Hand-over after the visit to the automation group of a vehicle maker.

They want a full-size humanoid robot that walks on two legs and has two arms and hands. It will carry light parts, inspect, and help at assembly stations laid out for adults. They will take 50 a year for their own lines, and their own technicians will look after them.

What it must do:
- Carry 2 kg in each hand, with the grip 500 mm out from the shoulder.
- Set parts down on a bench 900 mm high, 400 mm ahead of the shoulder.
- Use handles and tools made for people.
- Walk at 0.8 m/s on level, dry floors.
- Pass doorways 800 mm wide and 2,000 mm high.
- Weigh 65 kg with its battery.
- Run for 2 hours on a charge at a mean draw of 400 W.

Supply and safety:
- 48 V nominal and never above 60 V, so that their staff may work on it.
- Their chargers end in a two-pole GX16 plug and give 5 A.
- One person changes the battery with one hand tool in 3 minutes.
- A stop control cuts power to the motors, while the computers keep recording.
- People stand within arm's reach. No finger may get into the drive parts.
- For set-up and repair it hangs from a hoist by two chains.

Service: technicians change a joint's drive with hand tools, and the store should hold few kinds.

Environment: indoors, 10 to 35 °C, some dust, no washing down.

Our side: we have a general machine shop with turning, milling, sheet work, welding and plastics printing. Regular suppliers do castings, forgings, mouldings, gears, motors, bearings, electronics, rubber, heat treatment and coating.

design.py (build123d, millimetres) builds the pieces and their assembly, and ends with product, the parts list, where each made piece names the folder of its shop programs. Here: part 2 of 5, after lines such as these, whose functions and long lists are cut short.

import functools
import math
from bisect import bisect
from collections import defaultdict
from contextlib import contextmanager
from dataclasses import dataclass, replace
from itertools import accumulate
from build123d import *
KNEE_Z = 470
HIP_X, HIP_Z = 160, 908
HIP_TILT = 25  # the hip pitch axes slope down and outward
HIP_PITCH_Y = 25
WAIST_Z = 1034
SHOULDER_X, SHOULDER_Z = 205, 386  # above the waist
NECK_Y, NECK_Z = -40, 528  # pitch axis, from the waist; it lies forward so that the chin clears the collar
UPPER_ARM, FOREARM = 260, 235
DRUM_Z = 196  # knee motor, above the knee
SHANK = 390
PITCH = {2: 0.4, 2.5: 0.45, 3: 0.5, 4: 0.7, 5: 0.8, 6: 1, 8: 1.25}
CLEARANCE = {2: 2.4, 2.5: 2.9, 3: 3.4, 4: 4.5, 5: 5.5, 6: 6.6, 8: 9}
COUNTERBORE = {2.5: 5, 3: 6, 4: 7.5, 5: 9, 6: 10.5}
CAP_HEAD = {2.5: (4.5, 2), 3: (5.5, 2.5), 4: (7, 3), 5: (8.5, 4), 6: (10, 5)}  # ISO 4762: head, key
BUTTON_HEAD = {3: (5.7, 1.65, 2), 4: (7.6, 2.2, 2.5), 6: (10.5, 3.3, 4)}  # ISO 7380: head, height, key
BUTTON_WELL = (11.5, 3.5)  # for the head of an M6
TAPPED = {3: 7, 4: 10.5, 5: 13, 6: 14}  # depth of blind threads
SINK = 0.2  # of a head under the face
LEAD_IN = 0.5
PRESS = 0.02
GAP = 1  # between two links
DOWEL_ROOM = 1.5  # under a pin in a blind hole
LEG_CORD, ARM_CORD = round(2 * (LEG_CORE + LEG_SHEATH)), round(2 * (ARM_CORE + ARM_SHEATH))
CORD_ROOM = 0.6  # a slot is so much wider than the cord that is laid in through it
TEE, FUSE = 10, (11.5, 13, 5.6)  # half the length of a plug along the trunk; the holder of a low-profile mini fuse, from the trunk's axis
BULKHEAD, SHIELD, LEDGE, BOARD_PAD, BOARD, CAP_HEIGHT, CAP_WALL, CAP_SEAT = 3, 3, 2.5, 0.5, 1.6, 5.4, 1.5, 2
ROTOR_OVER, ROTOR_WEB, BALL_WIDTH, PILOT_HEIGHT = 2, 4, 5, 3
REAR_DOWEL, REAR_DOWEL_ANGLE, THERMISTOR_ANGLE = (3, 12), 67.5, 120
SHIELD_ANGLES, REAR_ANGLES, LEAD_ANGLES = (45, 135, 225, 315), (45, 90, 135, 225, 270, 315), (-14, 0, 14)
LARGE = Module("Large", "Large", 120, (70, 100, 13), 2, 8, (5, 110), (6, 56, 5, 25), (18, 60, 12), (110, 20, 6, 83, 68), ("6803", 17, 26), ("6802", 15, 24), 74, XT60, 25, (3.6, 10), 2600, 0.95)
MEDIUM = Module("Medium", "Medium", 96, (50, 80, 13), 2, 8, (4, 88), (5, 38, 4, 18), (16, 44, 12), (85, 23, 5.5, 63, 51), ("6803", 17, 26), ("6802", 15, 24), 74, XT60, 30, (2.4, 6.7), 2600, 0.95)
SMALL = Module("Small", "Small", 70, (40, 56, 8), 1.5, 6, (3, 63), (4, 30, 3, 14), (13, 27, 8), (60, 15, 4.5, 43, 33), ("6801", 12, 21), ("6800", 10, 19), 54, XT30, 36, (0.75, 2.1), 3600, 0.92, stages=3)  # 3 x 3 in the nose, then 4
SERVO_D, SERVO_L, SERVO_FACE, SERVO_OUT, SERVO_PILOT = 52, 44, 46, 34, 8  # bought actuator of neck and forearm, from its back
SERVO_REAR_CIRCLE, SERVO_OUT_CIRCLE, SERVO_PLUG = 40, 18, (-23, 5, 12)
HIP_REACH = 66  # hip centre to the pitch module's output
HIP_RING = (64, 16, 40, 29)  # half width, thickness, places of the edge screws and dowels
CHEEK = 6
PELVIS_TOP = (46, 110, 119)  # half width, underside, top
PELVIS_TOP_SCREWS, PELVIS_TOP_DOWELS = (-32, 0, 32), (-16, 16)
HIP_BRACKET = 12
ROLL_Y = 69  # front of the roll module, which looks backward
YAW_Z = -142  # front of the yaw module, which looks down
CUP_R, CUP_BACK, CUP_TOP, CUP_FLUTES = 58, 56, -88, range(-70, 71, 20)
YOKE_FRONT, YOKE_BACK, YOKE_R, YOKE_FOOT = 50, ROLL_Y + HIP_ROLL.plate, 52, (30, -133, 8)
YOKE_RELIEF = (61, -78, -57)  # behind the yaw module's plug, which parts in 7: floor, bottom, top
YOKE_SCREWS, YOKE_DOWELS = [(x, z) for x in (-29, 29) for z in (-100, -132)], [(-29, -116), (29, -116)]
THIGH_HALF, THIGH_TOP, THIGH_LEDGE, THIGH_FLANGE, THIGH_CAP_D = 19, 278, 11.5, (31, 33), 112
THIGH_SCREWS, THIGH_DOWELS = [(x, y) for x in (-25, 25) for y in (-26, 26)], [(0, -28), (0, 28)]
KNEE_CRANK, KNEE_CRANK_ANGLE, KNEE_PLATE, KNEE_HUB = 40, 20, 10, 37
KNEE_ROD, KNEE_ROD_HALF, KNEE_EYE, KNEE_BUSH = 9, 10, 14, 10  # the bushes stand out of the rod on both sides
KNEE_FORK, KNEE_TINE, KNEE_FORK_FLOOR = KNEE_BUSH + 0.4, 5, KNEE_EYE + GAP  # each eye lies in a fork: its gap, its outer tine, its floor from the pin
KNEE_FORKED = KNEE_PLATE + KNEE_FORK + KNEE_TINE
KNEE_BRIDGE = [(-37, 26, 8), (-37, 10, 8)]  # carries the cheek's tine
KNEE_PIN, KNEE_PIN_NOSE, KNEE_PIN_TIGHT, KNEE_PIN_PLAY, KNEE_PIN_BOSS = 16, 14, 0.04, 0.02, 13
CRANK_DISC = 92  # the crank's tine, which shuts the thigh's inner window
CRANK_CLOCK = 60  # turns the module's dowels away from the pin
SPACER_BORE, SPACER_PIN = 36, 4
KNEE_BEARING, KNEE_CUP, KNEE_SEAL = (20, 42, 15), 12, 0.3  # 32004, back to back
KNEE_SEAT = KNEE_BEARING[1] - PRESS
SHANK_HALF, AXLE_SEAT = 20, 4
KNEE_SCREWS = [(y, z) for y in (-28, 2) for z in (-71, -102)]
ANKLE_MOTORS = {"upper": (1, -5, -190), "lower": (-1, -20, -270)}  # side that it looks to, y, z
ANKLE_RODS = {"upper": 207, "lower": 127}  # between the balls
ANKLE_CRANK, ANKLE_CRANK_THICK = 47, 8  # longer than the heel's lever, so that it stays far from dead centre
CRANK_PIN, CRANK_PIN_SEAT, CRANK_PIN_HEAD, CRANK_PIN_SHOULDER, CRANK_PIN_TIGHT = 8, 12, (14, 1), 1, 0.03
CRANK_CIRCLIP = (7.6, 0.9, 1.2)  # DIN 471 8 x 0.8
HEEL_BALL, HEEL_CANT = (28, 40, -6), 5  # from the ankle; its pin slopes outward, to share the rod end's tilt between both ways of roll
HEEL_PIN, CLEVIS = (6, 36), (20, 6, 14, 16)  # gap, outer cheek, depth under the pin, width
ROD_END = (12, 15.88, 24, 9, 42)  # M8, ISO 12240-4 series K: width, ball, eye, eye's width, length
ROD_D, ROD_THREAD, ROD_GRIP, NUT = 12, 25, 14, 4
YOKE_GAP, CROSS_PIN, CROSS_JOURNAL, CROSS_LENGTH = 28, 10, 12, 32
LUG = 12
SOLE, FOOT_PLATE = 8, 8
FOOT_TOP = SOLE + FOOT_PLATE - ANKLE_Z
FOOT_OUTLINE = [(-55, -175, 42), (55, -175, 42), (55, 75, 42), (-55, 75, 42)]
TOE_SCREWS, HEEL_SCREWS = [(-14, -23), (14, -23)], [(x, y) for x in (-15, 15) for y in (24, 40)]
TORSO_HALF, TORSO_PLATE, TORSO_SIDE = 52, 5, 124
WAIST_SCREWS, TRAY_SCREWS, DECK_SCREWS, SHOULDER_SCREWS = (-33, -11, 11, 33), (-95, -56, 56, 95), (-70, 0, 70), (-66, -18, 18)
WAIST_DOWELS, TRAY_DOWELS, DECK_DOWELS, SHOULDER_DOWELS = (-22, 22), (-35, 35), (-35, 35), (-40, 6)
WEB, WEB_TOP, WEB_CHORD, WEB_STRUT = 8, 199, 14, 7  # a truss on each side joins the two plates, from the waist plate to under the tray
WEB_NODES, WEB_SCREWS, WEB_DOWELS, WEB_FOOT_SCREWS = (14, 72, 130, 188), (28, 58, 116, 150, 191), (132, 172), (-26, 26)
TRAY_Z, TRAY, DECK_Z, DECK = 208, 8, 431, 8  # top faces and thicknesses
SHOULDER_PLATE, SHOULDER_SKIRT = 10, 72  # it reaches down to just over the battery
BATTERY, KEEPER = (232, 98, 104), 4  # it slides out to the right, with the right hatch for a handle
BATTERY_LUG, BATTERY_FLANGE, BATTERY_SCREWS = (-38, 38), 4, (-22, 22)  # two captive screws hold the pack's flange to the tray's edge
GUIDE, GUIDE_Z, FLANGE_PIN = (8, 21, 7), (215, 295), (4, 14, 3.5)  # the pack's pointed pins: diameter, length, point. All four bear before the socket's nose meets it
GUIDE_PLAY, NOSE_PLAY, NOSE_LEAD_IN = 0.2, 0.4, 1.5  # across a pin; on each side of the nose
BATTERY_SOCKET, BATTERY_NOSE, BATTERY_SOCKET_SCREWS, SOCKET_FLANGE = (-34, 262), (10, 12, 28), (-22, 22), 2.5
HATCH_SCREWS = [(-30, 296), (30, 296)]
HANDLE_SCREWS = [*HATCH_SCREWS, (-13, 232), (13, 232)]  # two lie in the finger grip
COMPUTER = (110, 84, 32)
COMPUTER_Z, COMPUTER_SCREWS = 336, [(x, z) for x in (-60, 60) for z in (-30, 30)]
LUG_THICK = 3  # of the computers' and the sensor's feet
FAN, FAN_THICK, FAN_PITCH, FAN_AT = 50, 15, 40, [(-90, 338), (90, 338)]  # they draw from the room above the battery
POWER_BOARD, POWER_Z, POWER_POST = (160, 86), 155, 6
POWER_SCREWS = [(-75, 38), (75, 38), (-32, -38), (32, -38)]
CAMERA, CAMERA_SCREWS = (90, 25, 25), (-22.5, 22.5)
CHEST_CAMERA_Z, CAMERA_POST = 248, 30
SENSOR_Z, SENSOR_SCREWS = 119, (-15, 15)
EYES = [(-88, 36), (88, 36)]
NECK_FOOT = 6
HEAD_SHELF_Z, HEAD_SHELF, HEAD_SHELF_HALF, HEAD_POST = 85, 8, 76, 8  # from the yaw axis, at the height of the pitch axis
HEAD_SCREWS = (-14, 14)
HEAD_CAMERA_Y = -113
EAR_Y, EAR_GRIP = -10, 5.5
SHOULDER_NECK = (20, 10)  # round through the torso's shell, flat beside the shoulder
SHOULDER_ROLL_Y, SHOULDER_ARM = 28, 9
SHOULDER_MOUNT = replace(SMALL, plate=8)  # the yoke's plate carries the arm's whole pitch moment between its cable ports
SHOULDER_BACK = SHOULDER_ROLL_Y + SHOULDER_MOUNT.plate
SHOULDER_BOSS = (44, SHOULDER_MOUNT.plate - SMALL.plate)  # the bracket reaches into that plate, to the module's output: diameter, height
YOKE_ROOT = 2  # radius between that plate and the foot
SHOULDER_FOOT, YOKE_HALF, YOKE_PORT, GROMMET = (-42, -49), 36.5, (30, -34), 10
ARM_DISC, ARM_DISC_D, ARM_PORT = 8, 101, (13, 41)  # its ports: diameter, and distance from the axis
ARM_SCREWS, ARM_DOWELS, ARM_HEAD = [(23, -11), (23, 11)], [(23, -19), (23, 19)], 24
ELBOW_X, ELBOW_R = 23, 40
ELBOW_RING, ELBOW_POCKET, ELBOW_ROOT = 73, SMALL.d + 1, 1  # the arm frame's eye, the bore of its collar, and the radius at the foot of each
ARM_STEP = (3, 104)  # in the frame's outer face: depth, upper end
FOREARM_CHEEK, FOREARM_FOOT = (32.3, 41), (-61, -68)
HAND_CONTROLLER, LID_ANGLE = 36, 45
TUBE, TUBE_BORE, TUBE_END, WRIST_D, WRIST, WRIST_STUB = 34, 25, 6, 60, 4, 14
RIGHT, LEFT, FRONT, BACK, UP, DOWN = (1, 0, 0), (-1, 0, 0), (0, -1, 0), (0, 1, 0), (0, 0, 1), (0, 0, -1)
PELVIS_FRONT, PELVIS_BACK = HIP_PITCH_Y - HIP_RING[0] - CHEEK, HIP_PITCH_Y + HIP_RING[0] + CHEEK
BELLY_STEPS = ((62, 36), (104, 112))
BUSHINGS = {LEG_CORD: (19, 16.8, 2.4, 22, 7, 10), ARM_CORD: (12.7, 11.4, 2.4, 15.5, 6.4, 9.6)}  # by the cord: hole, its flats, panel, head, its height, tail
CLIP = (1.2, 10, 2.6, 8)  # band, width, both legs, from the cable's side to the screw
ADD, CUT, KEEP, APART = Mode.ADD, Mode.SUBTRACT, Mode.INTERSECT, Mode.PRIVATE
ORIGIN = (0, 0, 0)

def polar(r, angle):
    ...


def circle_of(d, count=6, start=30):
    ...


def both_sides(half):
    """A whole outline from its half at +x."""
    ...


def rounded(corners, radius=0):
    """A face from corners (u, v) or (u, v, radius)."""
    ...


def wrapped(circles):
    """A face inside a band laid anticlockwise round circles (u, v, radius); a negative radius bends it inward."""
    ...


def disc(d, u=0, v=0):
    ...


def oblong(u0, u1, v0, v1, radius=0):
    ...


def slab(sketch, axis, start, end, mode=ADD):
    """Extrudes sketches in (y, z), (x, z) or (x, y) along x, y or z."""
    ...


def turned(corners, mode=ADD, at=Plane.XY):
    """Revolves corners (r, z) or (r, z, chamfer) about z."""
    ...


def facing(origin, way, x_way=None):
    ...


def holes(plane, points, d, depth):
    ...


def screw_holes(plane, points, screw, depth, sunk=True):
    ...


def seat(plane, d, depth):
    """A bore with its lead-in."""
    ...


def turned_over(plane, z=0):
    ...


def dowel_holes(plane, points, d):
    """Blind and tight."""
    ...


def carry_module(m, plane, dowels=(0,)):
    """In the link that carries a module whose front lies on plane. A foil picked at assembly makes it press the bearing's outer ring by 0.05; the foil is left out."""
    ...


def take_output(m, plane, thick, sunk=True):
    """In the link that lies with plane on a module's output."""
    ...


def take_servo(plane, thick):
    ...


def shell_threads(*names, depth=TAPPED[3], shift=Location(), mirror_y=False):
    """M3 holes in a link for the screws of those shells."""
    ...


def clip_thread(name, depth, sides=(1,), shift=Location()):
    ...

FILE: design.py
def make_socket(s, fused=False):
    """With its plug, which is moulded onto the trunk as a T: the socket and the board carry one drive's current only."""
    (long, wide, high), r = s.body, s.cord / 2 + 1
    with BuildPart() as socket:
        slab(rounded([(-wide / 2, 0), (wide / 2, 0), (wide / 2, high - 1.5), (wide / 2 - 1.5, high), (-wide / 2, high)]), "x", -s.reach, long)
        slab(oblong(-s.reach - r, r - s.reach, s.level - r, high, r - 1), "y", -TEE, TEE)
        slab([disc(s.hole - 0.2, *p) for p in s.pins], "z", -BOARD - 0.8, 0)
        if s.bus:
            slab(oblong(*s.bus), "z", 0, 5.5)
            slab(oblong(s.bus[0] - 3, s.bus[0], s.bus[2] + 1, 0), "z", 1.5, 4.5)  # its plug and two wires
        if fused:
            slab(oblong(-s.reach - FUSE[0], -s.reach, -FUSE[1] / 2, FUSE[1] / 2, 1), "z", s.level - FUSE[2] / 2, s.level + FUSE[2] / 2)
    return socket.part


def make_servo_case():
    with BuildPart() as case:
        turned([(0, 0), (SERVO_D / 2, 0, 1), (SERVO_D / 2, SERVO_L, 1), (SERVO_OUT / 2 + 0.3, SERVO_L), (SERVO_OUT / 2 + 0.3, SERVO_L - 8.3), (0, SERVO_L - 8.3)])
        holes(turned_over(Plane.XY), circle_of(SERVO_REAR_CIRCLE, 4, 45), 3, 7)
        slab([oblong(-SERVO_D, SERVO_PLUG[0] + 2.5, s * SERVO_PLUG[1], s * SERVO_D) for s in (1, -1)], "z", SERVO_PLUG[2] - 3.5, SERVO_PLUG[2] + 3.5, CUT)  # two sockets
    return case.part


def make_servo_output():
    with BuildPart() as output:
        turned([(0, SERVO_L - 8), (SERVO_OUT / 2, SERVO_L - 8), (SERVO_OUT / 2, SERVO_FACE, 0.3), (SERVO_PILOT / 2, SERVO_FACE), (SERVO_PILOT / 2, SERVO_FACE + 2, LEAD_IN), (0, SERVO_FACE + 2)])
        holes(Plane.XY.offset(SERVO_FACE), circle_of(SERVO_OUT_CIRCLE, 4, 45), 3, 7)
    return output.part


def make_screw(kind, d, length):
    if kind == "ISO4762":
        head, key = CAP_HEAD[d]
        high, top = d, [(head / 2, d, 0.1 * d)]
    elif kind == "ISO7380":
        head, high, key = BUTTON_HEAD[d]
        top = [(head / 2, 0.2 * high), (0.42 * head, 0.62 * high), (0.3 * head, high)]
    else:
        head, high, key = 1.9 * d, 0.83 * d, 0.7 * d
        top = [(head / 2, high, 0.3 * d)]
    with BuildPart() as screw:
        turned([(0, -length), (d / 2, -length, 0.12 * d), (d / 2, 0), (head / 2, 0), *top, (0, high)])
        slab(rounded(circle_of(key / math.cos(math.pi / 6))), "z", 0.42 * high, high, CUT)
    return screw.part


# ================================================================ Pelvis and hip
PITCH_WAY = Vector(math.cos(math.radians(HIP_TILT)), 0, -math.sin(math.radians(HIP_TILT)))
PITCH_PLANE = Plane(Vector(HIP_X, HIP_PITCH_Y, 0) - PITCH_WAY * (HIP_REACH + LARGE.face), FRONT, PITCH_WAY)
RING_MIDDLE = LARGE.plate - HIP_RING[1] / 2
CHEEK_SCREWS, CHEEK_DOWELS = ([(s * p.X, p.Z) for s in (1, -1) for v in (edge, -edge) for p in [PITCH_PLANE.from_local_coords((0, v, RING_MIDDLE))]] for edge in HIP_RING[2:])
PELVIS_TOP_MIDDLE = PELVIS_TOP[1] + 4


def make_hip_ring():
    half, thick, edge, dowel = HIP_RING
    with BuildPart() as ring:
        slab(rounded([(-half, -50, 2), (-26, -63, 30), (26, -63, 30), (half, -50, 2), (half, 50, 2), (26, 63, 30), (-26, 63, 30), (-half, 50, 2)]), "z", LARGE.plate - thick, LARGE.plate)
        slab(disc(LARGE.d + 0.6), "z", LARGE.plate - thick, 0, CUT)
        carry_module(LARGE, Plane.XY)
        for side in (1, -1):
            holes(facing((side * half, 0, RING_MIDDLE), (side, 0, 0)), [(0, -edge), (0, edge)], 6, TAPPED[6])
            dowel_holes(facing((side * half, 0, RING_MIDDLE), (side, 0, 0)), [(0, -dowel), (0, dowel)], 5)
    return ring.part


def make_pelvis_cheek():
    """Drawn in (x, z), with its front at y = 0."""
    low, high = (PITCH_PLANE.from_local_coords((0, v, LARGE.plate)) for v in (50, -50))
    low, high = sorted((low, high), key=lambda p: p.Z)
    with BuildPart() as cheek:
        slab(rounded(both_sides([(low.X, low.Z), (high.X, high.Z), (100, 92), (PELVIS_TOP[0], PELVIS_TOP[2])]), 5), "y", 0, CHEEK)
        slab([rounded([(s * 8, 0), (s * 61, 0), (s * 92, 70), (s * 66, 88), (s * 30, 88), (s * 26, 46), (s * 8, 24)], 8) for s in (1, -1)] + [oblong(-16, 16, 52, 98, 8)], "y", 0, CHEEK, CUT)
        slab([disc(CLEARANCE[6], *p) for p in CHEEK_SCREWS] + [disc(CLEARANCE[4], x, PELVIS_TOP_MIDDLE) for x in PELVIS_TOP_SCREWS], "y", 0, CHEEK, CUT)
        slab([disc(5 + PRESS, *p) for p in CHEEK_DOWELS] + [disc(4 + PRESS, x, PELVIS_TOP_MIDDLE) for x in PELVIS_TOP_DOWELS], "y", 0, CHEEK, CUT)
        shell_threads("pelvis front", shift=Pos(0, -PELVIS_FRONT, 0))
        shell_threads("pelvis back", shift=Pos(0, CHEEK - PELVIS_BACK, 0))
    return cheek.part


def make_pelvis_top():
    half, low, top = PELVIS_TOP
    waist = WAIST_Z - HIP_Z
    with BuildPart() as plate:
        slab(oblong(-half, half, PELVIS_FRONT + CHEEK, PELVIS_BACK - CHEEK, 3), "z", low, top)
        slab(disc(68), "z", top, waist)
        slab(oblong(-30, 30, 44, 72, 8), "z", low, top, CUT)
        take_output(MEDIUM, facing((0, 0, waist), DOWN, FRONT), waist - low)
        for y, way in ((PELVIS_FRONT + CHEEK, FRONT), (PELVIS_BACK - CHEEK, BACK)):
            holes(facing((0, y, PELVIS_TOP_MIDDLE), way), [(0, x) for x in PELVIS_TOP_SCREWS], 4, TAPPED[4])
            dowel_holes(facing((0, y, PELVIS_TOP_MIDDLE), way), [(0, x) for x in PELVIS_TOP_DOWELS], 4)
    return plate.part


def make_hip_bracket():
    """From the hip centre, with x along the pitch axis."""
    inner, front = HIP_BRACKET - HIP_REACH, ROLL_Y + MEDIUM.face
    with BuildPart() as bracket:
        slab(wrapped([(HIP_PITCH_Y, 0, 42), (front + HIP_BRACKET, -42, 0), (front + HIP_BRACKET, 42, 0)]), "x", -HIP_REACH, inner)
        slab(wrapped([(0, 0, 33), (inner, 42, 0), (inner, -42, 0)]), "y", front, front + HIP_BRACKET)
        take_output(LARGE, facing((-HIP_REACH, HIP_PITCH_Y, 0), RIGHT, FRONT), HIP_BRACKET)
        take_output(MEDIUM, facing((0, front, 0), BACK), HIP_BRACKET)
    return bracket.part


def make_hip_yoke():
    with BuildPart() as yoke:
        slab(wrapped([(0, 0, YOKE_R), *both_sides([YOKE_FOOT])[::-1]]), "y", YOKE_FRONT, YOKE_BACK)
        slab(oblong(-60, 60, *YOKE_RELIEF[1:]), "y", YOKE_FRONT, YOKE_RELIEF[0], CUT)  # the plug is drawn back into this, and out sideways
        slab(oblong(-60, 60, -150, CUP_TOP), "y", YOKE_FRONT, CUP_BACK, CUT)  # this step rests on the cup's rim
        slab(disc(2 * YOKE_R), "y", 30, YOKE_FRONT)  # collar round the module
        slab(disc(MEDIUM.d + 0.6), "y", 30, ROLL_Y, CUT)
        carry_module(MEDIUM, facing((0, ROLL_Y, 0), BACK))
        screw_holes(facing((0, YOKE_BACK, 0), BACK, LEFT), YOKE_SCREWS, 6, YOKE_BACK - CUP_BACK)
        slab([disc(5 + PRESS, *p) for p in YOKE_DOWELS], "y", CUP_BACK, YOKE_BACK, CUT)
        for name in ("hip", "flank"):  # it serves both legs
            clip_thread(name, 8, (1, -1))
    return yoke.part


def make_yaw_cup():
    low = YAW_Z - MEDIUM.plate
    with BuildPart() as cup:
        slab(wrapped([(0, 0, CUP_R), (36, CUP_BACK, 2), (-36, CUP_BACK, 2)]), "z", low, CUP_TOP)
        slab(oblong(1 - CUP_R, CUP_R - 1, 1 - CUP_R, CUP_BACK), "z", low, CUP_TOP, KEEP)
        slab([disc(20, *polar(CUP_R + 8.5, a - 90)) for a in CUP_FLUTES], "z", low, CUP_TOP, CUT)
        slab(disc(MEDIUM.d + 1), "z", YAW_Z, CUP_TOP, CUT)
        carry_module(MEDIUM, facing((0, 0, YAW_Z), DOWN, FRONT))
        holes(facing((0, CUP_BACK, 0), BACK, LEFT), YOKE_SCREWS, 6, TAPPED[6])
        dowel_holes(facing((0, CUP_BACK, 0), BACK, LEFT), YOKE_DOWELS, 5)
        shell_threads("hip", depth=9)
    return cup.part


# ================================================================ Leg
THIGH_FACE = HIP_Z + YAW_Z - MEDIUM.face - KNEE_Z
KNEE_PLANE = facing((LARGE.plate - THIGH_HALF, 0, DRUM_Z), LEFT, FRONT)
LEVER = polar(KNEE_CRANK, 90 + KNEE_CRANK_ANGLE)
KNEE_OUT = SHANK_HALF + KNEE_PLATE
CRANK_BACK = facing(ORIGIN, LEFT, (0, *polar(1, 90 + KNEE_CRANK_ANGLE - CRANK_CLOCK)))
CRANK_FORK, CHEEK_FORK = facing((-KNEE_FORKED, *LEVER), LEFT, FRONT), facing((KNEE_PLATE - KNEE_FORKED, *LEVER), LEFT, BACK)
CRANK_CIRCLIP_Z = CRANK_PIN_SHOULDER + ROD_END[0] + 0.1
ROD_X = SHANK_HALF + GAP + ANKLE_CRANK_THICK + CRANK_PIN_SHOULDER + ROD_END[0] / 2
LUG_Y = CROSS_LENGTH / 2 + 1


def ankle_plane(motor):
    side, y, z = ANKLE_MOTORS[motor]
    return facing((side * (SHANK_HALF - SMALL.plate), y, z), (side, 0, 0), DOWN)


def heel_plane(side):
    """On a heel ball, with z outward along its pin."""
    x, y, z = HEEL_BALL
    out, down = polar(1, HEEL_CANT)
    return facing((side * x, y, z), (side * out, 0, -down), BACK)


def make_thigh_cap():
    thick = THIGH_FACE - THIGH_TOP
    with BuildPart() as cap:
        slab(disc(THIGH_CAP_D), "z", -thick, 0)
        slab([disc(14, *p) for p in circle_of(86, 2, 0)], "z", -thick, 0, CUT)
        take_output(MEDIUM, facing((0, 0, 0), DOWN), thick)
        holes(Plane.XY, THIGH_SCREWS, 6, thick)
        holes(Plane.XY, THIGH_DOWELS, 5 + PRESS, thick)
    return cap.part


def make_thigh_frame():
    with BuildPart() as frame:
        slab(wrapped([(0, 0, 27), (51, 34, -30), (61, 108, -40), (0, DRUM_Z, 66), (33, THIGH_TOP - 3, 3), (-33, THIGH_TOP - 3, 3), (0, DRUM_Z, 66), (-61, 108, -40), (-51, 34, -30)]), "x", -THIGH_HALF, THIGH_HALF)
        slab(oblong(-THIGH_FLANGE[1], THIGH_FLANGE[1], THIGH_TOP - THIGH_LEDGE, THIGH_TOP), "x", -THIGH_FLANGE[0], THIGH_FLANGE[0])  # its screws pass beside the frame
        slab(disc(LARGE.d + 0.6, 0, DRUM_Z), "x", KNEE_PLANE.origin.X, THIGH_HALF, CUT)
        carry_module(LARGE, KNEE_PLANE, (0, 180))
        for side in (1, -1):
            slab([oblong(-14, 14, 32, 82, 7), oblong(-16, 16, 103, 129, 7)], "x", side * 3, side * THIGH_HALF, CUT)  # I section
            seat(facing((side * THIGH_HALF, 0, 0), (side, 0, 0)), KNEE_SEAT, 1)
        slab(disc(KNEE_SEAT), "x", -THIGH_HALF, THIGH_HALF, CUT)
        slab(disc(SPACER_PIN), "z", -30, 0, CUT)
        screw_holes(Plane.XY.offset(THIGH_TOP), THIGH_SCREWS, 6, THIGH_LEDGE, False)
        dowel_holes(Plane.XY.offset(THIGH_TOP), THIGH_DOWELS, 5)
        clip_thread("thigh", TAPPED[4])
        shell_threads("thigh front", "thigh back")
        shell_threads("thigh front", "thigh back", mirror_y=True)  # it serves both legs
    return frame.part


def make_knee_spacer():
    """Pinned in the frame's bore, it is the shoulder for both cups."""
    r, half = KNEE_SEAT / 2 - 0.02, THIGH_HALF - KNEE_BEARING[2]
    with BuildPart() as spacer:
        turned([(SPACER_BORE / 2, -half), (r, -half, LEAD_IN), (r, half, LEAD_IN), (SPACER_BORE / 2, half)])
        slab(disc(SPACER_PIN), "x", 0, 30, CUT)
    return spacer.part


def knee_fork(outside, slotted):
    """The pin's two seats and the slot between them. outside lies on the tine, over the pin, with x toward the slot's mouth."""
    seat(outside, KNEE_PIN, KNEE_TINE + KNEE_FORK / 2)
    holes(outside, [(0, 0)], KNEE_PIN_NOSE, KNEE_FORKED)
    if slotted:
        extrude(outside.offset(-KNEE_TINE) * oblong(-KNEE_FORK_FLOOR, CRANK_DISC, -CRANK_DISC, CRANK_DISC), KNEE_FORK, dir=-outside.z_dir, mode=CUT)


def make_knee_crank(slotted=True):
    """The left one, as it lies in a straight leg, with its back at x = 0."""
    (screw, circle, dowel, pilot), back = LARGE.out, CRANK_BACK
    with BuildPart() as crank:
        slab(wrapped([(0, 0, KNEE_HUB), (*LEVER, KNEE_PIN_BOSS)]), "x", -KNEE_FORKED, 0)
        slab(wrapped([(0, 0, CRANK_DISC / 2), (*LEVER, KNEE_PIN_BOSS)]), "x", -KNEE_FORKED, KNEE_TINE - KNEE_FORKED)
        seat(turned_over(back), pilot, PILOT_HEIGHT + LEAD_IN)
        holes(turned_over(back), circle_of(circle, 2, 0), dowel, PILOT_HEIGHT + 1 + DOWEL_ROOM)
        screw_holes(back.offset(KNEE_PLATE), circle_of(circle), screw, KNEE_PLATE)
        holes(back.offset(KNEE_FORKED), circle_of(circle), COUNTERBORE[screw], KNEE_FORKED - KNEE_PLATE)  # the screws pass the tine; a finger doesn't
        knee_fork(CRANK_FORK, slotted)
    return crank.part


def make_knee_rod():
    waist = KNEE_ROD_HALF + 20
    with BuildPart() as rod:
        slab(wrapped([(0, 0, KNEE_EYE), (28, -waist, -20), (DRUM_Z - 28, -waist, -20), (DRUM_Z, 0, KNEE_EYE), (DRUM_Z - 28, waist, -20), (28, waist, -20)]), "z", 0, KNEE_ROD)
        for x in (0, DRUM_Z):
            seat(facing((x, 0, 0), DOWN), KNEE_PIN + 2, KNEE_ROD)
    return rod.part


def make_knee_pin(stock=0):
    """Chilled and pressed into both tines until its shoulder, at z = 0, meets the inner one; the thread is for a puller. stock is left on a side for grinding."""
    nose, tight, end = (KNEE_PIN_NOSE + KNEE_PIN_TIGHT) / 2 + stock, (KNEE_PIN + KNEE_PIN_TIGHT) / 2 + stock, KNEE_FORK + KNEE_TINE
    free, tip = (KNEE_PIN - KNEE_PIN_PLAY) / 2, SINK - KNEE_PLATE
    journal = [(tight, 0, 0.3 + stock)] if stock else [(free, 0, 0.3), (free, KNEE_FORK), (tight, KNEE_FORK)]
    with BuildPart() as pin:
        turned([(0, tip), (nose, tip, LEAD_IN + stock), (nose, 0), *journal, (tight, end, 0.2 + stock), (0, end)])
        holes(Plane.XY.offset(end), [(0, 0)], 6, TAPPED[6])
    return pin.part


def make_circlip(groove, thick, band):
    r = groove / 2
    with BuildPart() as ring:
        slab([disc(groove + 1.6 * band, 0, 0.2 * band), oblong(-2.3 * band, 2.3 * band, -r - 3.2, -0.6 * r, 1)], "z", 0, thick)
        slab([disc(groove), oblong(-0.7 * band, 0.7 * band, -groove - 4, 0), *(disc(0.8 * band, s * 1.5 * band, -r - 1.5) for s in (1, -1))], "z", 0, thick, CUT)
    return ring.part


def make_taper_ring(cup):
    """The wide end of the cone lies on z = 0. The rollers are drawn as part of the cone."""
    bore, outside, wide = KNEE_BEARING[0] / 2, KNEE_BEARING[1] / 2, KNEE_BEARING[2]
    with BuildPart() as ring:
        turned([(19.5, wide - KNEE_CUP), (outside, wide - KNEE_CUP, 0.3), (outside, wide, LEAD_IN), (16.5, wide)] if cup else
               [(bore, 0, LEAD_IN), (15.5, 0), (15.5, wide - KNEE_CUP), (19.45, wide - KNEE_CUP), (16.7, wide - 1), (13, wide - 1), (13, wide), (bore, wide, 0.3)])
    return ring.part


def make_knee_seal():
    """A sheet ring that is clamped on the cone and runs on the cup's face; it lies as the bearing does."""
    bore, lip, deep = KNEE_BEARING[0] / 2 + 0.05, 20.2, KNEE_BEARING[2] - KNEE_CUP - 0.04
    with BuildPart() as ring:
        turned([(bore, 0), (16, 0), (lip, deep), (lip + 0.5, deep), (16.1, -KNEE_SEAL), (bore, -KNEE_SEAL)])
    return ring.part


def make_knee_cheek(lever, slotted=True):
    """The inner one carries the forked lever for the rod."""
    front = [(*LEVER, KNEE_PIN_BOSS), *KNEE_BRIDGE] if lever else [(-28, -71, 9)]
    with BuildPart() as cheek:
        slab(wrapped([(0, 0, 21), *front, (-28, -102, 9), (2, -102, 9), (31, -60, -20)]), "x", 0, KNEE_PLATE)
        inside, outside = (facing((KNEE_PLATE, 0, 0), RIGHT), facing((0, 0, 0), LEFT))[::1 if lever else -1]
        seat(inside, KNEE_BEARING[0], AXLE_SEAT)
        holes(outside, [(0, 0)], CLEARANCE[6], KNEE_PLATE)
        screw_holes(outside, [(z, y if lever else -y) for y, z in KNEE_SCREWS], 6, KNEE_PLATE)
        holes(outside, [(0, 0)], *BUTTON_WELL)
        if lever:
            slab(wrapped(front), "x", KNEE_PLATE - KNEE_FORKED, 0)
            knee_fork(CHEEK_FORK, slotted)
        else:
            clip_thread("shank", KNEE_PLATE, shift=Pos(-SHANK_HALF, 0, 0))
    return cheek.part


def make_knee_axle():
    r, half = KNEE_BEARING[0] / 2 - 0.005, SHANK_HALF + AXLE_SEAT
    with BuildPart() as axle:
        turned([(0, -half), (r, -half, LEAD_IN), (r, half, LEAD_IN), (0, half)])
        for side in (1, -1):
            holes(facing((0, 0, side * half), (0, 0, side)), [(0, 0)], 6, TAPPED[6])
    return axle.part


def make_shank_frame():
    upper, lower = ((y, z, 40) for _, y, z in ANKLE_MOTORS.values())
    with BuildPart() as frame:
        slab(wrapped([(-32, -68, 6), upper, (-62, -215, -20), lower, (-42, -340, -30), (0, -SHANK, 12), (52, -314, -40), lower, upper, (41, -128, -30), (5, -68, 6)]), "x", -SHANK_HALF, SHANK_HALF)
        for motor, (side, y, z) in ANKLE_MOTORS.items():
            slab(disc(SMALL.d + 1, y, z), "x", ankle_plane(motor).origin.X, -side * SHANK_HALF, CUT)
            carry_module(SMALL, ankle_plane(motor))
        for side in (1, -1):
            slab([disc(6, *p) for p in KNEE_SCREWS], "x", side * (SHANK_HALF - TAPPED[6]), side * SHANK_HALF, CUT)
            slab(oblong(-26, 3, -143, -114, 7), "x", side * 4, side * SHANK_HALF, CUT)  # I section
        slab([disc(20, -13, -86.5), disc(CROSS_PIN + 2, 0, -SHANK)], "x", -SHANK_HALF, SHANK_HALF, CUT)
        slab(oblong(-YOKE_GAP / 2, YOKE_GAP / 2, -SHANK - 30, 38 - SHANK, 7), "y", -30, 30, CUT)
        shell_threads("shin front", "shin back")
    return frame.part


def make_ankle_crank():
    back = facing((ANKLE_CRANK, 0, 0), DOWN)
    with BuildPart() as crank:
        slab(wrapped([(0, 0, 21), (32, -32, -20), (ANKLE_CRANK, 0, 12), (32, 32, -20)]), "z", 0, ANKLE_CRANK_THICK)
        take_output(SMALL, Plane.XY, ANKLE_CRANK_THICK)
        holes(back, [(0, 0)], CRANK_PIN_SEAT, ANKLE_CRANK_THICK)
        holes(back, [(0, 0)], CRANK_PIN_HEAD[0] + 1, CRANK_PIN_HEAD[1])
    return crank.part


def make_crank_pin(stock=0):
    """Pressed in from behind up to its head; the crank's front lies at z = 0. stock is left on a side for grinding."""
    tight, free, (head, thick), (groove, wide, beyond) = (CRANK_PIN_SEAT + CRANK_PIN_TIGHT) / 2 + stock, CRANK_PIN / 2 - 0.005 + stock, CRANK_PIN_HEAD, CRANK_CIRCLIP
    back, clip = -ANKLE_CRANK_THICK, CRANK_CIRCLIP_Z
    with BuildPart() as pin:
        turned([(0, back), (head / 2, back), (head / 2, back + thick), (tight, back + thick), (tight, CRANK_PIN_SHOULDER, 0.7), (free, CRANK_PIN_SHOULDER),
                (free, clip), (groove / 2, clip), (groove / 2, clip + wide), (free, clip + wide), (free, clip + wide + beyond, 0.4 + stock), (0, clip + wide + beyond)])
    return pin.part


def make_ankle_rod(motor):
    half = ANKLE_RODS[motor] / 2 - ROD_END[4] + ROD_GRIP
    with BuildPart() as rod:
        slab(disc(ROD_D), "z", -half, half)
        for side in (1, -1):
            holes(facing((0, 0, side * half), (0, 0, side)), [(0, 0)], 8, ROD_GRIP + 4)
    return rod.part


def make_ankle_cross():
    """The roll axis is z, the pitch axis x."""
    journal, half, flat = CROSS_JOURNAL / 2 - 0.02, CROSS_LENGTH / 2, YOKE_GAP / 2 - 1.1
    with BuildPart() as cross:
        turned([(0, -LUG_Y - LUG), (journal, -LUG_Y - LUG, LEAD_IN), (journal, -half + 0.05), (15, -half + 0.05, 1), (15, half - 0.05, 1), (journal, half - 0.05), (journal, LUG_Y + LUG, LEAD_IN), (0, LUG_Y + LUG)])
        slab(oblong(-flat, flat, -20, 20), "z", -40, 40, KEEP)
        slab(disc(CROSS_PIN - PRESS), "x", -flat, flat, CUT)
    return cross.part


def make_toe_lug():
    with BuildPart() as lug:
        slab(wrapped([(0, 0, 11), (-22, FOOT_TOP, 0), (22, FOOT_TOP, 0)]), "y", -LUG_Y - LUG, -LUG_Y)
        seat(facing((0, -LUG_Y, 0), BACK), CROSS_JOURNAL + 2, LUG)
        slab(disc(16, 0, -36), "y", -LUG_Y - LUG, -LUG_Y, CUT)
        holes(facing((0, 0, FOOT_TOP), DOWN), [(x, -y) for x, y in TOE_SCREWS], 6, TAPPED[6])
    return lug.part


def make_heel_lug():
    """Each rod's pin lies in a clevis."""
    (gap, cheek, floor, wide), y = CLEVIS, HEEL_BALL[1]
    inner, outer, back = -gap / 2, gap / 2 + cheek, y + wide / 2
    clevis = [(p.X, p.Z, r) for u, v, r in ((outer, -floor - 7, 7), (outer, 7, 2), (-inner, 7, 0), (-inner, -floor, 6.2), (inner, -floor, 6.2), (inner, 7, 0)) for p in [heel_plane(1).from_local_coords((0, v, u))]]
    with BuildPart() as lug:
        slab(wrapped([(0, 0, 11), (-22, FOOT_TOP, 0), (22, FOOT_TOP, 0)]), "y", LUG_Y, back - wide)
        slab(rounded(both_sides([(22, FOOT_TOP, 0), (22, -40, 7), *clevis, (8, 12, 5)])), "y", back - wide, back)
        seat(facing((0, LUG_Y, 0), FRONT), CROSS_JOURNAL + 2, LUG + DOWEL_ROOM)
        slab(oblong(-8, 8, -55, -24, 7), "y", LUG_Y, back, CUT)
        holes(facing((0, 0, FOOT_TOP), DOWN), [(x, -y) for x, y in HEEL_SCREWS], 6, TAPPED[6])
        for side in (1, -1):
            holes(heel_plane(side).offset(outer), [(0, 0)], HEEL_PIN[0] - PRESS, HEEL_PIN[1] + DOWEL_ROOM)
    return lug.part


def make_foot_plate():
    with BuildPart() as plate:
        slab(rounded(FOOT_OUTLINE), "z", FOOT_TOP - FOOT_PLATE, FOOT_TOP)
        slab([oblong(s * 6, s * 42, y, y + 36, 8) for s in (1, -1) for y in (-118, -76)] + [oblong(-18, 18, -160, -126, 8)], "z", FOOT_TOP - 5, FOOT_TOP, CUT)
        screw_holes(facing((0, 0, FOOT_TOP - FOOT_PLATE), DOWN), [(x, -y) for x, y in TOE_SCREWS + HEEL_SCREWS], 6, FOOT_PLATE, False)
        holes(facing((0, 0, FOOT_TOP - FOOT_PLATE), DOWN), [(x, -y) for x, y in TOE_SCREWS + HEEL_SCREWS], *BUTTON_WELL)
        shell_threads("foot", depth=FOOT_PLATE)
    return plate.part


def make_sole():
    with BuildPart() as sole:
        slab(rounded(FOOT_OUTLINE), "z", 0, SOLE)
        slab([disc(BUTTON_WELL[0], *p) for p in TOE_SCREWS + HEEL_SCREWS], "z", 0, SOLE, CUT)  # the foot comes off with its sole on
    return sole.part


def make_rod_end_eye():
    """The ball's bore lies along y, the shank points down."""
    _, ball, eye, wide, length = ROD_END
    neck, pitch = -(ball + eye) / 4, PITCH[8]
    with BuildPart() as body:
        slab(disc(eye), "y", -wide / 2, wide / 2)
        fillet(body.edges().filter_by(GeomType.CIRCLE), 0.15 * wide)
        turned([(0, neck), (4.64, neck), (4.48, -eye / 2 - pitch), (4, ROD_THREAD - length), (4, pitch - length), (4 - 0.7 * pitch, -length), (0, -length)])
        for s in (1, -1):  # the race lies a little below the eye's faces
            slab(disc(0.7 * ball + 0.3 * eye), "y", s * 0.45 * wide, s * wide, CUT)
        Sphere(ball / 2 + 0.03, mode=CUT)
    return body.part


def make_rod_end_ball():
    wide, ball = ROD_END[:2]
    with BuildPart() as part:
        Sphere(ball / 2)
        Box(ball, wide, ball, mode=KEEP)
        slab(disc(CRANK_PIN), "y", -wide / 2, wide / 2, CUT)
    return part.part


def make_rod_end_spacer():
    """From the ball's centre. Its neck lets the eye tilt 26 degrees."""
    bore, face, end = HEEL_PIN[0] / 2 + 0.015, ROD_END[0] / 2, CLEVIS[0] / 2 - 0.05
    with BuildPart() as spacer:
        turned([(bore, 0.5), (CRANK_PIN / 2 - 0.01, 0.5), (CRANK_PIN / 2 - 0.01, face), (5.1, face), (3.8, face + 0.9), (3.8, end - 1.2), (5.5, end - 1.2), (5.5, end), (bore, end)])
    return spacer.part


def make_nut():
    with BuildPart() as nut:
        slab(rounded(circle_of(13 / math.cos(math.pi / 6))), "z", 0, NUT)
        holes(Plane.XY.offset(NUT), [(0, 0)], 8, NUT)
    return nut.part


def make_flanged_bush(bore, length):
    """The flange's underside lies on z = 0. It is sold oversize for an H7 hole and drawn as pressed in."""
    with BuildPart() as bush:
        turned([(bore / 2 + 0.03, 1), (bore / 2 + 4, 1), (bore / 2 + 4, 0), (bore / 2 + 1, 0), (bore / 2 + 1, 1 - length, 0.3), (bore / 2 + 0.03, 1 - length)])
    return bush.part


# ================================================================ Torso and neck
WAIST_PLANE = facing((0, 0, MEDIUM.face), DOWN, FRONT)
KEEPER_X, FLANGE_X = BATTERY[0] / 2 + KEEPER, BATTERY[0] / 2 + BATTERY_FLANGE
BATTERY_OUTLET = (KEEPER_X + 12, BATTERY_SOCKET[0], BATTERY_SOCKET[1] - 17)
WAIST_MIDDLE, SHOULDER_MIDDLE = GAP + MEDIUM.plate / 2, SMALL.plate - SHOULDER_PLATE / 2
SHOULDER_PLANE = facing((TORSO_SIDE - SMALL.plate, 0, SHOULDER_Z), RIGHT, UP)
FAN_SCREWS = [(x + s * FAN_PITCH / 2 * (1 if x > 0 else -1), z + s * FAN_PITCH / 2) for x, z in FAN_AT for s in (1, -1)]
HEAD_HALF_TURN = Pos(0, 2 * EAR_Y, 0) * Rot(0, 0, 180)  # from one ear to the other
NECK_SEAT = DECK_Z + SERVO_FACE - NECK_Z  # the yaw servo's output, from the pitch axis
NECK_X = SERVO_L / 2 - SERVO_FACE  # the pitch servo's output

def on_plates(waist=(), webs=(), tray=(), shoulders=(), deck=()):
    """Where places along the edges of the frame's members lie on the torso's plates."""
    return [*((x, WAIST_MIDDLE) for x in waist), *((s * (TORSO_HALF + WEB / 2), z) for s in (1, -1) for z in webs), *((x, TRAY_Z - TRAY / 2) for x in tray),
            *((s * (TORSO_SIDE - SHOULDER_PLATE / 2), SHOULDER_Z + z) for s in (1, -1) for z in shoulders), *((x, DECK_Z - DECK / 2) for x in deck)]


def edge_plane(side, z):
    """On a member's front (-1) or rear (1) edge."""
    return facing((0, side * TORSO_HALF, z), (0, side, 0), RIGHT)


def edge_holes(screws, dowels, z, doweled=(-1,)):
    for side in (1, -1):
        holes(edge_plane(side, z), [(x, 0) for x in screws], 4, TAPPED[4])
    for side in doweled:
        dowel_holes(edge_plane(side, z), [(x, 0) for x in dowels], 4)


def nose_outline(grown):
    (y, z), (_, wide, high) = BATTERY_SOCKET, BATTERY_NOSE
    return oblong(y - wide / 2 - grown, y + wide / 2 + grown, z - high / 2 - grown, z + high / 2 + grown, 2 + grown)


def make_waist_plate():
    with BuildPart() as plate:
        slab(oblong(-TORSO_HALF, TORSO_HALF, -TORSO_HALF, TORSO_HALF, 14), "z", GAP, MEDIUM.face)
        carry_module(MEDIUM, WAIST_PLANE)
        edge_holes(WAIST_SCREWS, WAIST_DOWELS, WAIST_MIDDLE, (1, -1))
        for side in (1, -1):
            holes(facing((side * TORSO_HALF, 0, WAIST_MIDDLE), (side, 0, 0)), [(0, y) for y in WEB_FOOT_SCREWS], 4, TAPPED[4])
    return plate.part


def make_torso_web():
    """Drawn with x up."""
    inner, (foot, low, high, top) = TORSO_HALF - WEB_CHORD, WEB_NODES
    half = WEB_STRUT / 2 / math.cos(math.atan2(low - foot, 2 * inner))  # of a strut, along the chords
    apex = inner - 2 * inner * half / (low - foot)
    with BuildPart() as web:
        slab(rounded([(0, -inner), (20, -TORSO_HALF), (WEB_TOP, -TORSO_HALF), (WEB_TOP, TORSO_HALF), (20, TORSO_HALF), (0, inner)], 2), "z", 0, WEB)
        slab([rounded(corners, 6.5) for corners in ([(foot, -inner), (low - half, -inner), (foot, apex)], [(foot + half, inner), (low, -apex), (high - half, inner)],
                                                    [(low + half, -inner), (top - half, -inner), (high, apex)], [(high + half, inner), (top, -apex), (top, inner)])], "z", 0, WEB, CUT)
        screw_holes(Plane.XY.offset(WEB), [(WAIST_MIDDLE, y) for y in WEB_FOOT_SCREWS], 4, WEB, False)
        edge_holes(WEB_SCREWS, WEB_DOWELS, WEB / 2)
    return web.part


def make_torso_plate(rear):
    """Drawn in (x, z), with its front at y = 0."""
    (low_x, low_z), (high_x, high_z) = BELLY_STEPS
    with BuildPart() as plate:
        slab(rounded(both_sides([(40, 0), (low_x, low_z - 8), (low_x, low_z + 12), (high_x, high_z - 8), (high_x, high_z + 12),
                                 (TORSO_SIDE, 158), (TORSO_SIDE, 411), (84, DECK_Z)]), 4), "y", 0, TORSO_PLATE)
        windows = [rounded([(-28, 22), (28, 22), (72, 106), (-72, 106)], 10), oblong(-42, 42, 132, 178, 10), oblong(-46, 46, 272, 412, 10)]
        windows += [oblong(s * 68, s * 106, 138, 180, 10) for s in (1, -1)]
        if rear:
            windows += [*(disc(FAN - 3, *p) for p in FAN_AT), oblong(-50, 50, 216, 260, 10), *(oblong(s * 68, s * 106, 218, 294, 10) for s in (1, -1))]
        else:
            windows += [oblong(s * x0, s * x1, z0, z1, 10) for s in (1, -1) for x0, x1, z0, z1 in ((44, 106, 218, 266), (72, 108, 312, 398))]
        slab(windows, "y", 0, TORSO_PLATE, CUT)
        screws = on_plates(WAIST_SCREWS, WEB_SCREWS, TRAY_SCREWS, SHOULDER_SCREWS, DECK_SCREWS)
        slab([disc(CLEARANCE[4], *p) for p in screws] + ([] if rear else [disc(CLEARANCE[3], x, CHEST_CAMERA_Z) for x in CAMERA_SCREWS]), "y", 0, TORSO_PLATE, CUT)
        dowels = on_plates(WAIST_DOWELS, shoulders=SHOULDER_DOWELS) if rear else on_plates(WAIST_DOWELS, WEB_DOWELS, TRAY_DOWELS, SHOULDER_DOWELS, DECK_DOWELS)
        slab([disc(4 + PRESS, *p) for p in dowels], "y", 0, TORSO_PLATE, CUT)  # the front plate is the datum of every member
        threads = [(x, COMPUTER_Z + z) for x, z in COMPUTER_SCREWS] + (FAN_SCREWS + [(x, POWER_Z + z) for x, z in POWER_SCREWS] if rear else [(x, SENSOR_Z) for x in SENSOR_SCREWS])
        slab([disc(3, *p) for p in threads], "y", 0, TORSO_PLATE, CUT)
        shell_threads("back", "loin", shift=Pos(0, -TORSO_HALF, 0))
    return plate.part


def make_battery_tray():
    half, middle = BATTERY[0] / 2, TRAY_Z - TRAY / 2
    with BuildPart() as tray:
        slab(oblong(-half, half, -TORSO_HALF, TORSO_HALF, 3), "z", TRAY_Z - TRAY, TRAY_Z)
        slab([oblong(x - 30, x + 30, -38, 38, 10) for x in (-70, 0, 70)], "z", TRAY_Z - TRAY, TRAY_Z, CUT)
        edge_holes(TRAY_SCREWS, TRAY_DOWELS, middle)
        holes(facing((half, 0, middle), RIGHT), [(0, y) for y in BATTERY_LUG], 4, TAPPED[4])
        holes(facing((-half, 0, middle), LEFT), [(0, y) for y in BATTERY_SCREWS], 4, TAPPED[4])
        holes(facing((-half, 0, middle), LEFT), [(0, y) for y in BATTERY_LUG], FLANGE_PIN[0] + GUIDE_PLAY, FLANGE_PIN[1] + 1)
    return tray.part


def make_battery_keeper():
    """Stays on the tray and carries the left hatch. It stops the pack and guides it onto its socket."""
    y, z = BATTERY_SOCKET
    with BuildPart() as keeper:
        slab(oblong(-48, 48, TRAY_Z - TRAY - 2, HATCH_SCREWS[0][1] + 8, 4), "x", 0, KEEPER)
        slab([oblong(-16, 36, GUIDE_Z[0] + 14, GUIDE_Z[1] - 14, 8), nose_outline(0.3)], "x", 0, KEEPER, CUT)
        slab([disc(CLEARANCE[4], u, TRAY_Z - TRAY / 2) for u in BATTERY_LUG] + [disc(GUIDE[0] + GUIDE_PLAY, 0, v) for v in GUIDE_Z], "x", 0, KEEPER, CUT)
        slab([disc(3, *p) for p in HATCH_SCREWS + [(y, z + v) for v in BATTERY_SOCKET_SCREWS]], "x", 0, KEEPER, CUT)
    return keeper.part


def make_shoulder_plate():
    """As the module lies, with x up."""
    low = SMALL.plate - SHOULDER_PLATE
    with BuildPart() as plate:
        slab(rounded([(-SHOULDER_SKIRT, -TORSO_HALF, 2), (25, -TORSO_HALF, 2), (39, -14, 30), (39, 14, 30), (25, TORSO_HALF, 2), (-SHOULDER_SKIRT, TORSO_HALF, 2)]), "z", low, SMALL.plate)
        slab(oblong(8 - SHOULDER_SKIRT, -41, -37, 37, 9), "z", low, SMALL.plate, CUT)
        slab(disc(SMALL.d + 0.6), "z", low, 0, CUT)
        carry_module(SMALL, Plane.XY)
        edge_holes(SHOULDER_SCREWS, SHOULDER_DOWELS, SHOULDER_MIDDLE, (1, -1))
    return plate.part


def make_neck_deck():
    with BuildPart() as deck:
        slab(oblong(-104, 104, -TORSO_HALF, TORSO_HALF, 14), "z", DECK_Z - DECK, DECK_Z)
        slab([oblong(s * 52, s * 92, -36, 18, 8) for s in (1, -1)] + [disc(16, x, -32) for x in (-24, 24)], "z", DECK_Z - DECK, DECK_Z, CUT)
        screw_holes(facing((0, 0, DECK_Z - DECK), DOWN), circle_of(SERVO_REAR_CIRCLE, 4, 45), 3, DECK, False)
        holes(Plane.XY.offset(DECK_Z), EYES, 8, DECK)
        edge_holes(DECK_SCREWS, DECK_DOWELS, DECK_Z - DECK / 2)
        shell_threads("collar", depth=DECK)
    return deck.part


def make_neck_bracket():
    with BuildPart() as bracket:
        slab(wrapped([(0, 0, 16), (NECK_X - NECK_FOOT, 16, 0), (NECK_X - NECK_FOOT, -16, 0)]), "z", NECK_SEAT, NECK_SEAT + NECK_FOOT)
        slab(wrapped([(NECK_Y, 0, 16), (-28, -40, -12), (-16, NECK_SEAT, 0), (16, NECK_SEAT, 0), (16, NECK_SEAT + 14, 0)]), "x", NECK_X - NECK_FOOT, NECK_X)
        take_servo(Plane.XY.offset(NECK_SEAT), NECK_FOOT)
        take_servo(facing((NECK_X, NECK_Y, 0), LEFT), NECK_FOOT)
    return bracket.part


def make_head_post():
    with BuildPart() as post:
        slab(wrapped([(NECK_Y, 0, 25), (22, HEAD_SHELF_Z - 14, 0), (22, HEAD_SHELF_Z, 0), (-22, HEAD_SHELF_Z, 0), (-34, HEAD_SHELF_Z - 10, -12)]), "x", SERVO_L / 2, SERVO_L / 2 + HEAD_POST)
        slab(wrapped([(-23, 32, 8), (-5, 60, 8)]), "x", SERVO_L / 2, SERVO_L / 2 + HEAD_POST, CUT)
        screw_holes(facing((SERVO_L / 2 + HEAD_POST, NECK_Y, 0), RIGHT), circle_of(SERVO_REAR_CIRCLE, 4, 45), 3, HEAD_POST)
        holes(Plane.XY.offset(HEAD_SHELF_Z), [((SERVO_L + HEAD_POST) / 2, y) for y in HEAD_SCREWS], 4, TAPPED[4])
    return post.part


def make_head_shelf():
    camera_y, top = HEAD_CAMERA_Y + CAMERA[1] / 2, HEAD_SHELF_Z + HEAD_SHELF
    with BuildPart() as shelf:
        slab(rounded(both_sides([(30, camera_y - 7), (30, -84), (HEAD_SHELF_HALF, EAR_Y - 13), (HEAD_SHELF_HALF, EAR_Y + 13), (36, 22)]), 5), "z", HEAD_SHELF_Z, top)
        slab(rounded([(-14, -82), (14, -82), (46, -28), (10, -28), (10, 10), (-30, 10), (-56, -14)], 6), "z", HEAD_SHELF_Z, top, CUT)
        screw_holes(Plane.XY.offset(top), [((SERVO_L + HEAD_POST) / 2, y) for y in HEAD_SCREWS], 4, HEAD_SHELF, False)
        screw_holes(Plane.XY.offset(top), [(x, camera_y) for x in CAMERA_SCREWS], 3, HEAD_SHELF, False)
        shell_threads("helmet", "visor")
        shell_threads("helmet", shift=HEAD_HALF_TURN)
    return shelf.part


# ================================================================ Arm
SHOULDER_FACE = TORSO_SIDE + GAP - SHOULDER_X
ARM_YAW_Z = SHOULDER_FOOT[1] + SMALL.shield_z
ARM_TOP = UPPER_ARM + ARM_YAW_Z - SMALL.face - ARM_DISC
ELBOW_PLANE = facing((ELBOW_X, 0, 0), RIGHT, DOWN)
TUBE_TOP = FOREARM_FOOT[1] - SERVO_FACE
TUBE_WALL = (TUBE - TUBE_BORE) / 2
WRIST_SCREW_Z, WRIST_SEAT, CONTROLLER_SCREW_Z = -8, 3.5, 24  # from the wrist
TUBE_PORT_Z = -152


def make_shoulder_bracket():
    """From the shoulder's centre."""
    neck, face = SHOULDER_FACE + SHOULDER_NECK[0], SHOULDER_ROLL_Y + SMALL.face
    front = face + SHOULDER_BOSS[1]
    flat, back = neck + SHOULDER_NECK[1], front + SHOULDER_ARM
    with BuildPart() as bracket:
        slab(disc(46), "x", SHOULDER_FACE, neck)
        slab(wrapped([(0, 0, 23), (back, -23, 0), (back, 23, 0)]), "x", neck, flat)
        slab(wrapped([(0, 0, 23), (flat, 23, 0), (flat, -23, 0)]), "y", front, back)
        slab(disc(SHOULDER_BOSS[0]), "y", face, front)
        take_output(SMALL, facing((SHOULDER_FACE, 0, 0), RIGHT), flat - SHOULDER_FACE)
        take_output(SMALL, facing((0, face, 0), BACK), back - face)
    return bracket.part


def make_shoulder_yoke():
    top, low = SHOULDER_FOOT
    back, slot = SHOULDER_BACK, (ARM_CORD + CORD_ROOM) / 2
    with BuildPart() as yoke:
        slab(wrapped([(0, 0, YOKE_HALF), (-YOKE_HALF, low, 0), (YOKE_HALF, low, 0)]), "y", SHOULDER_ROLL_Y, back)
        slab(rounded(both_sides([(26, -27, 4), (YOKE_HALF, -18, 6), (YOKE_HALF, back, 0)])), "z", low, top)  # it ends short of the yaw module's cables
        fillet(yoke.edges().sort_by_distance((0, SHOULDER_ROLL_Y, top))[0], YOKE_ROOT)
        slab([disc(SMALL.board + 4.6), oblong(-TEE - 6, TEE + 6, -40, -20)], "z", low, top + 4, CUT)  # room for that module's cap
        for s in (1, -1):  # on either arm the cable is laid in from the side
            slab([disc(GROMMET, s * YOKE_PORT[0], YOKE_PORT[1]), oblong(s * YOKE_PORT[0], s * 40, YOKE_PORT[1] - slot, YOKE_PORT[1] + slot)], "y", SHOULDER_ROLL_Y, back, CUT)
        carry_module(SHOULDER_MOUNT, facing((0, SHOULDER_ROLL_Y, 0), BACK, DOWN))
        holes(Plane.XY.offset(top), [polar(SMALL.rear_circle / 2, 90 - REAR_DOWEL_ANGLE)], REAR_DOWEL[0] + PRESS, top - low)
        screw_holes(Plane.XY.offset(top), [polar(SMALL.rear_circle / 2, a + 90) for a in REAR_ANGLES], 3, top - low, False)
        shell_threads("shoulder front", "shoulder back")
    return yoke.part


def make_grommet():
    """The flange's underside lies on z = 0."""
    r = GROMMET / 2
    with BuildPart() as grommet:
        turned([(r - 1, 1, 0.4), (r + 1, 1, 0.4), (r + 1, 0), (r + 0.05, 0), (r + 0.05, -SMALL.plate, 0.3), (r - 1, -SMALL.plate, 0.4)])
    return grommet.part


def make_bushing(cord):
    """The head's underside lies on z = 0; its two halves are drawn as one."""
    hole, flats, panel, head, high, tail = BUSHINGS[cord]
    with BuildPart() as bushing:
        turned([(0, 0), (hole / 2 - 0.1, 0), (hole / 2 - 0.1, -panel - 0.1), (hole / 2 + 0.5, -panel - 0.1), (hole / 2 - 0.9, -tail), (0, -tail)])
        slab(oblong(-hole, hole, 0.1 - flats / 2, flats / 2 - 0.1), "z", -tail, 0, KEEP)
        turned([(0, high), (head / 2, high, 0.8), (head / 2, 0), (0, 0)])
        slab(disc(cord), "z", -tail, high, CUT)
    return bushing.part


def make_clip(cord):
    """The cable runs along y, over the origin."""
    band, wide, _, reach = CLIP
    r, b, screw = cord / 2 + band / 2, 1 + band / 2, cord / 2 + reach  # to the middle of the band: the loop, the upper leg's bend
    low, upper, end = r + band / 2, 1.5 * band + 0.2, screw + wide / 2
    fall = math.degrees(math.asin((low - upper - b) / (r + b)))
    bend = polar(r + b, fall)[0]
    with BuildPart() as clip:
        with BuildLine(Plane.XZ) as path:
            Line((end, band / 2), (0, band / 2))
            CenterArc((0, low), r, -90, -270 - fall)
            CenterArc((bend, upper + b), b, 180 - fall, 90 + fall)
            Line((bend, upper), (end, upper))
        with BuildSketch(Plane((end, 0, band / 2), BACK, LEFT)):
            Rectangle(wide, band)
        sweep(path=path.line)
        with Locations((screw, 0)):
            Cylinder(4.4 / 2, 10, mode=CUT)
        fillet(clip.edges().filter_by(Axis.Z).group_by(Axis.X)[-1], 0.4 * wide)
    return clip.part


def make_arm_disc():
    (port, reach), slot = ARM_PORT, (ARM_CORD + CORD_ROOM) / 2
    with BuildPart() as part:
        slab(disc(ARM_DISC_D), "z", -ARM_DISC, -2.5)
        slab(disc(68), "z", -2.5, 0)
        slab([disc(port, *polar(reach, a)) for a in (90, 135, 180, 225, 270)], "z", -ARM_DISC, 0, CUT)
        slab(oblong(-ARM_DISC_D, -reach, -slot, slot), "z", -ARM_DISC, 0, CUT)  # the finished harness is laid in from the rim; the shells keep it there
        take_output(SMALL, facing((0, 0, 0), DOWN), ARM_DISC, False)
        screw_holes(Plane.XY, ARM_SCREWS, 5, ARM_DISC)
        holes(Plane.XY, ARM_DOWELS, 4 + PRESS, ARM_DISC)
    return part.part


def make_arm_frame():
    inside, outside = ELBOW_X - 6, ELBOW_X + SMALL.plate
    with BuildPart() as step:  # under the shell's waist
        slab(oblong(-50, 50, 0, ARM_STEP[1]).cut(disc(ELBOW_RING)).faces(), "x", outside - ARM_STEP[0], outside)
        fillet(step.edges().filter_by(GeomType.CIRCLE).group_by(Axis.X)[0], ELBOW_ROOT)
    with BuildPart() as pocket:  # leaves a collar round the module, which leads the bar's bending into the eye
        slab(disc(ELBOW_POCKET), "x", inside, ELBOW_X)
        fillet(pocket.edges().group_by(Axis.X)[-1], ELBOW_ROOT)
    with BuildPart() as frame:
        slab(wrapped([(0, 0, ELBOW_RING / 2), *both_sides([(37, 46, -20), (24, 125, -7), (ARM_HEAD, 135, 0), (ARM_HEAD, ARM_TOP, 0)])]), "x", inside, outside)
        add([step.part, pocket.part], mode=CUT)
        carry_module(SMALL, ELBOW_PLANE)
        holes(Plane.XY.offset(ARM_TOP), ARM_SCREWS, 5, TAPPED[5])
        dowel_holes(Plane.XY.offset(ARM_TOP), ARM_DOWELS, 4)
        shell_threads("arm front", "arm back")
    return frame.part


def make_forearm_bracket():
    (inner, outer), (top, low), face = FOREARM_CHEEK, FOREARM_FOOT, ELBOW_X + SMALL.face
    with BuildPart() as bracket:
        slab(wrapped([(0, 0, 22), (-18, top, 0), (18, top, 0)]), "x", inner, outer)
        slab(disc(42), "x", face, inner)
        slab(rounded([(outer, 18, 0), (-19, 18, 6), (-28, 8, 3), (-28, -8, 3), (-19, -18, 6), (outer, -18, 0)]), "z", low, top)
        take_output(SMALL, facing((face, 0, 0), RIGHT), outer - face)
        screw_holes(Plane.XY.offset(top), circle_of(SERVO_REAR_CIRCLE, 4, 45), 3, top - low, False)
        clip_thread("elbow", top - low)
        shell_threads("cuff", depth=outer - inner)
    return bracket.part


def make_forearm_tube():
    r, end = TUBE / 2, -FOREARM - WRIST_STUB
    with BuildPart() as tube:
        turned([(0, TUBE_TOP), (r, TUBE_TOP, LEAD_IN), (r, WRIST - FOREARM), (WRIST_D / 2, WRIST - FOREARM, LEAD_IN), (WRIST_D / 2, -FOREARM, 1), (r, -FOREARM), (r, end, LEAD_IN), (TUBE_BORE / 2, end),
                (TUBE_BORE / 2, TUBE_TOP - TUBE_END), (0, TUBE_TOP - TUBE_END)])
        take_servo(facing((0, 0, TUBE_TOP), DOWN), TUBE_END)
        for x, y in circle_of(2, 4, LID_ANGLE):  # two for a left hand, two for a right
            holes(facing((r * x, r * y, WRIST_SCREW_Z - FOREARM), (x, y, 0)), [(0, 0)], 4, 6)
        holes(facing((0, -r, TUBE_PORT_Z), FRONT), [(0, 0)], GROMMET, 8)  # the hand's cable
        holes(facing((0, r, CONTROLLER_SCREW_Z - FOREARM), BACK), [(0, 0)], CLEARANCE[3], 6)
        shell_threads("forearm", "forearm lid", depth=6)
    return tube.part


# ================================================================ Bought electrics
def make_battery():
    (long, wide, high), middle = BATTERY, TRAY_Z - TRAY / 2
    pins = [(GUIDE, (long / 2, 0, z)) for z in GUIDE_Z] + [(FLANGE_PIN, (-long / 2, y, middle)) for y in BATTERY_LUG]
    with BuildPart() as pack:
        slab(oblong(-wide / 2, wide / 2, TRAY_Z, TRAY_Z + high, 6), "x", -long / 2, long / 2)
        chamfer(pack.edges().group_by(Axis.X)[-1], NOSE_LEAD_IN)
        slab(oblong(4 - wide / 2, wide / 2 - 4, TRAY_Z - TRAY, TRAY_Z + 14, 3), "x", -FLANGE_X, -long / 2)
        slab([disc(CLEARANCE[4], y, middle) for y in BATTERY_SCREWS], "x", -FLANGE_X, -long / 2, CUT)
        for (pin, reach, point), at in pins:
            turned([(0, 0), (pin / 2, 0), (pin / 2, reach - point), (pin / 10, reach), (0, reach)], at=facing(at, RIGHT))
        slab(nose_outline(NOSE_PLAY), "x", long / 2 - BATTERY_NOSE[0] - 0.2, long / 2, CUT)  # its contacts
        add(pad(nose_outline(NOSE_PLAY), nose_outline(NOSE_PLAY + NOSE_LEAD_IN), "x", long / 2 - NOSE_LEAD_IN, long / 2), mode=CUT)
        holes(facing((-long / 2, 0, 0), LEFT), [(z, y) for y, z in HANDLE_SCREWS], 3, 8)
    return pack.part


def make_computer():
    """Finned case on a base plate that lies on z = 0."""
    long, wide, high = COMPUTER
    with BuildPart() as case:
        slab(oblong(-long / 2 - 9, long / 2 + 9, -wide / 2, wide / 2, 4), "z", 0, LUG_THICK)
        slab(oblong(-long / 2, long / 2, -wide / 2, wide / 2, 4), "z", LUG_THICK, high)
        slab([oblong(x - 2, x + 2, -wide, wide) for x in range(-42, 43, 7)], "z", high - 9, high, CUT)
        screw_holes(Plane.XY.offset(LUG_THICK), COMPUTER_SCREWS, 3, LUG_THICK, False)
    return case.part
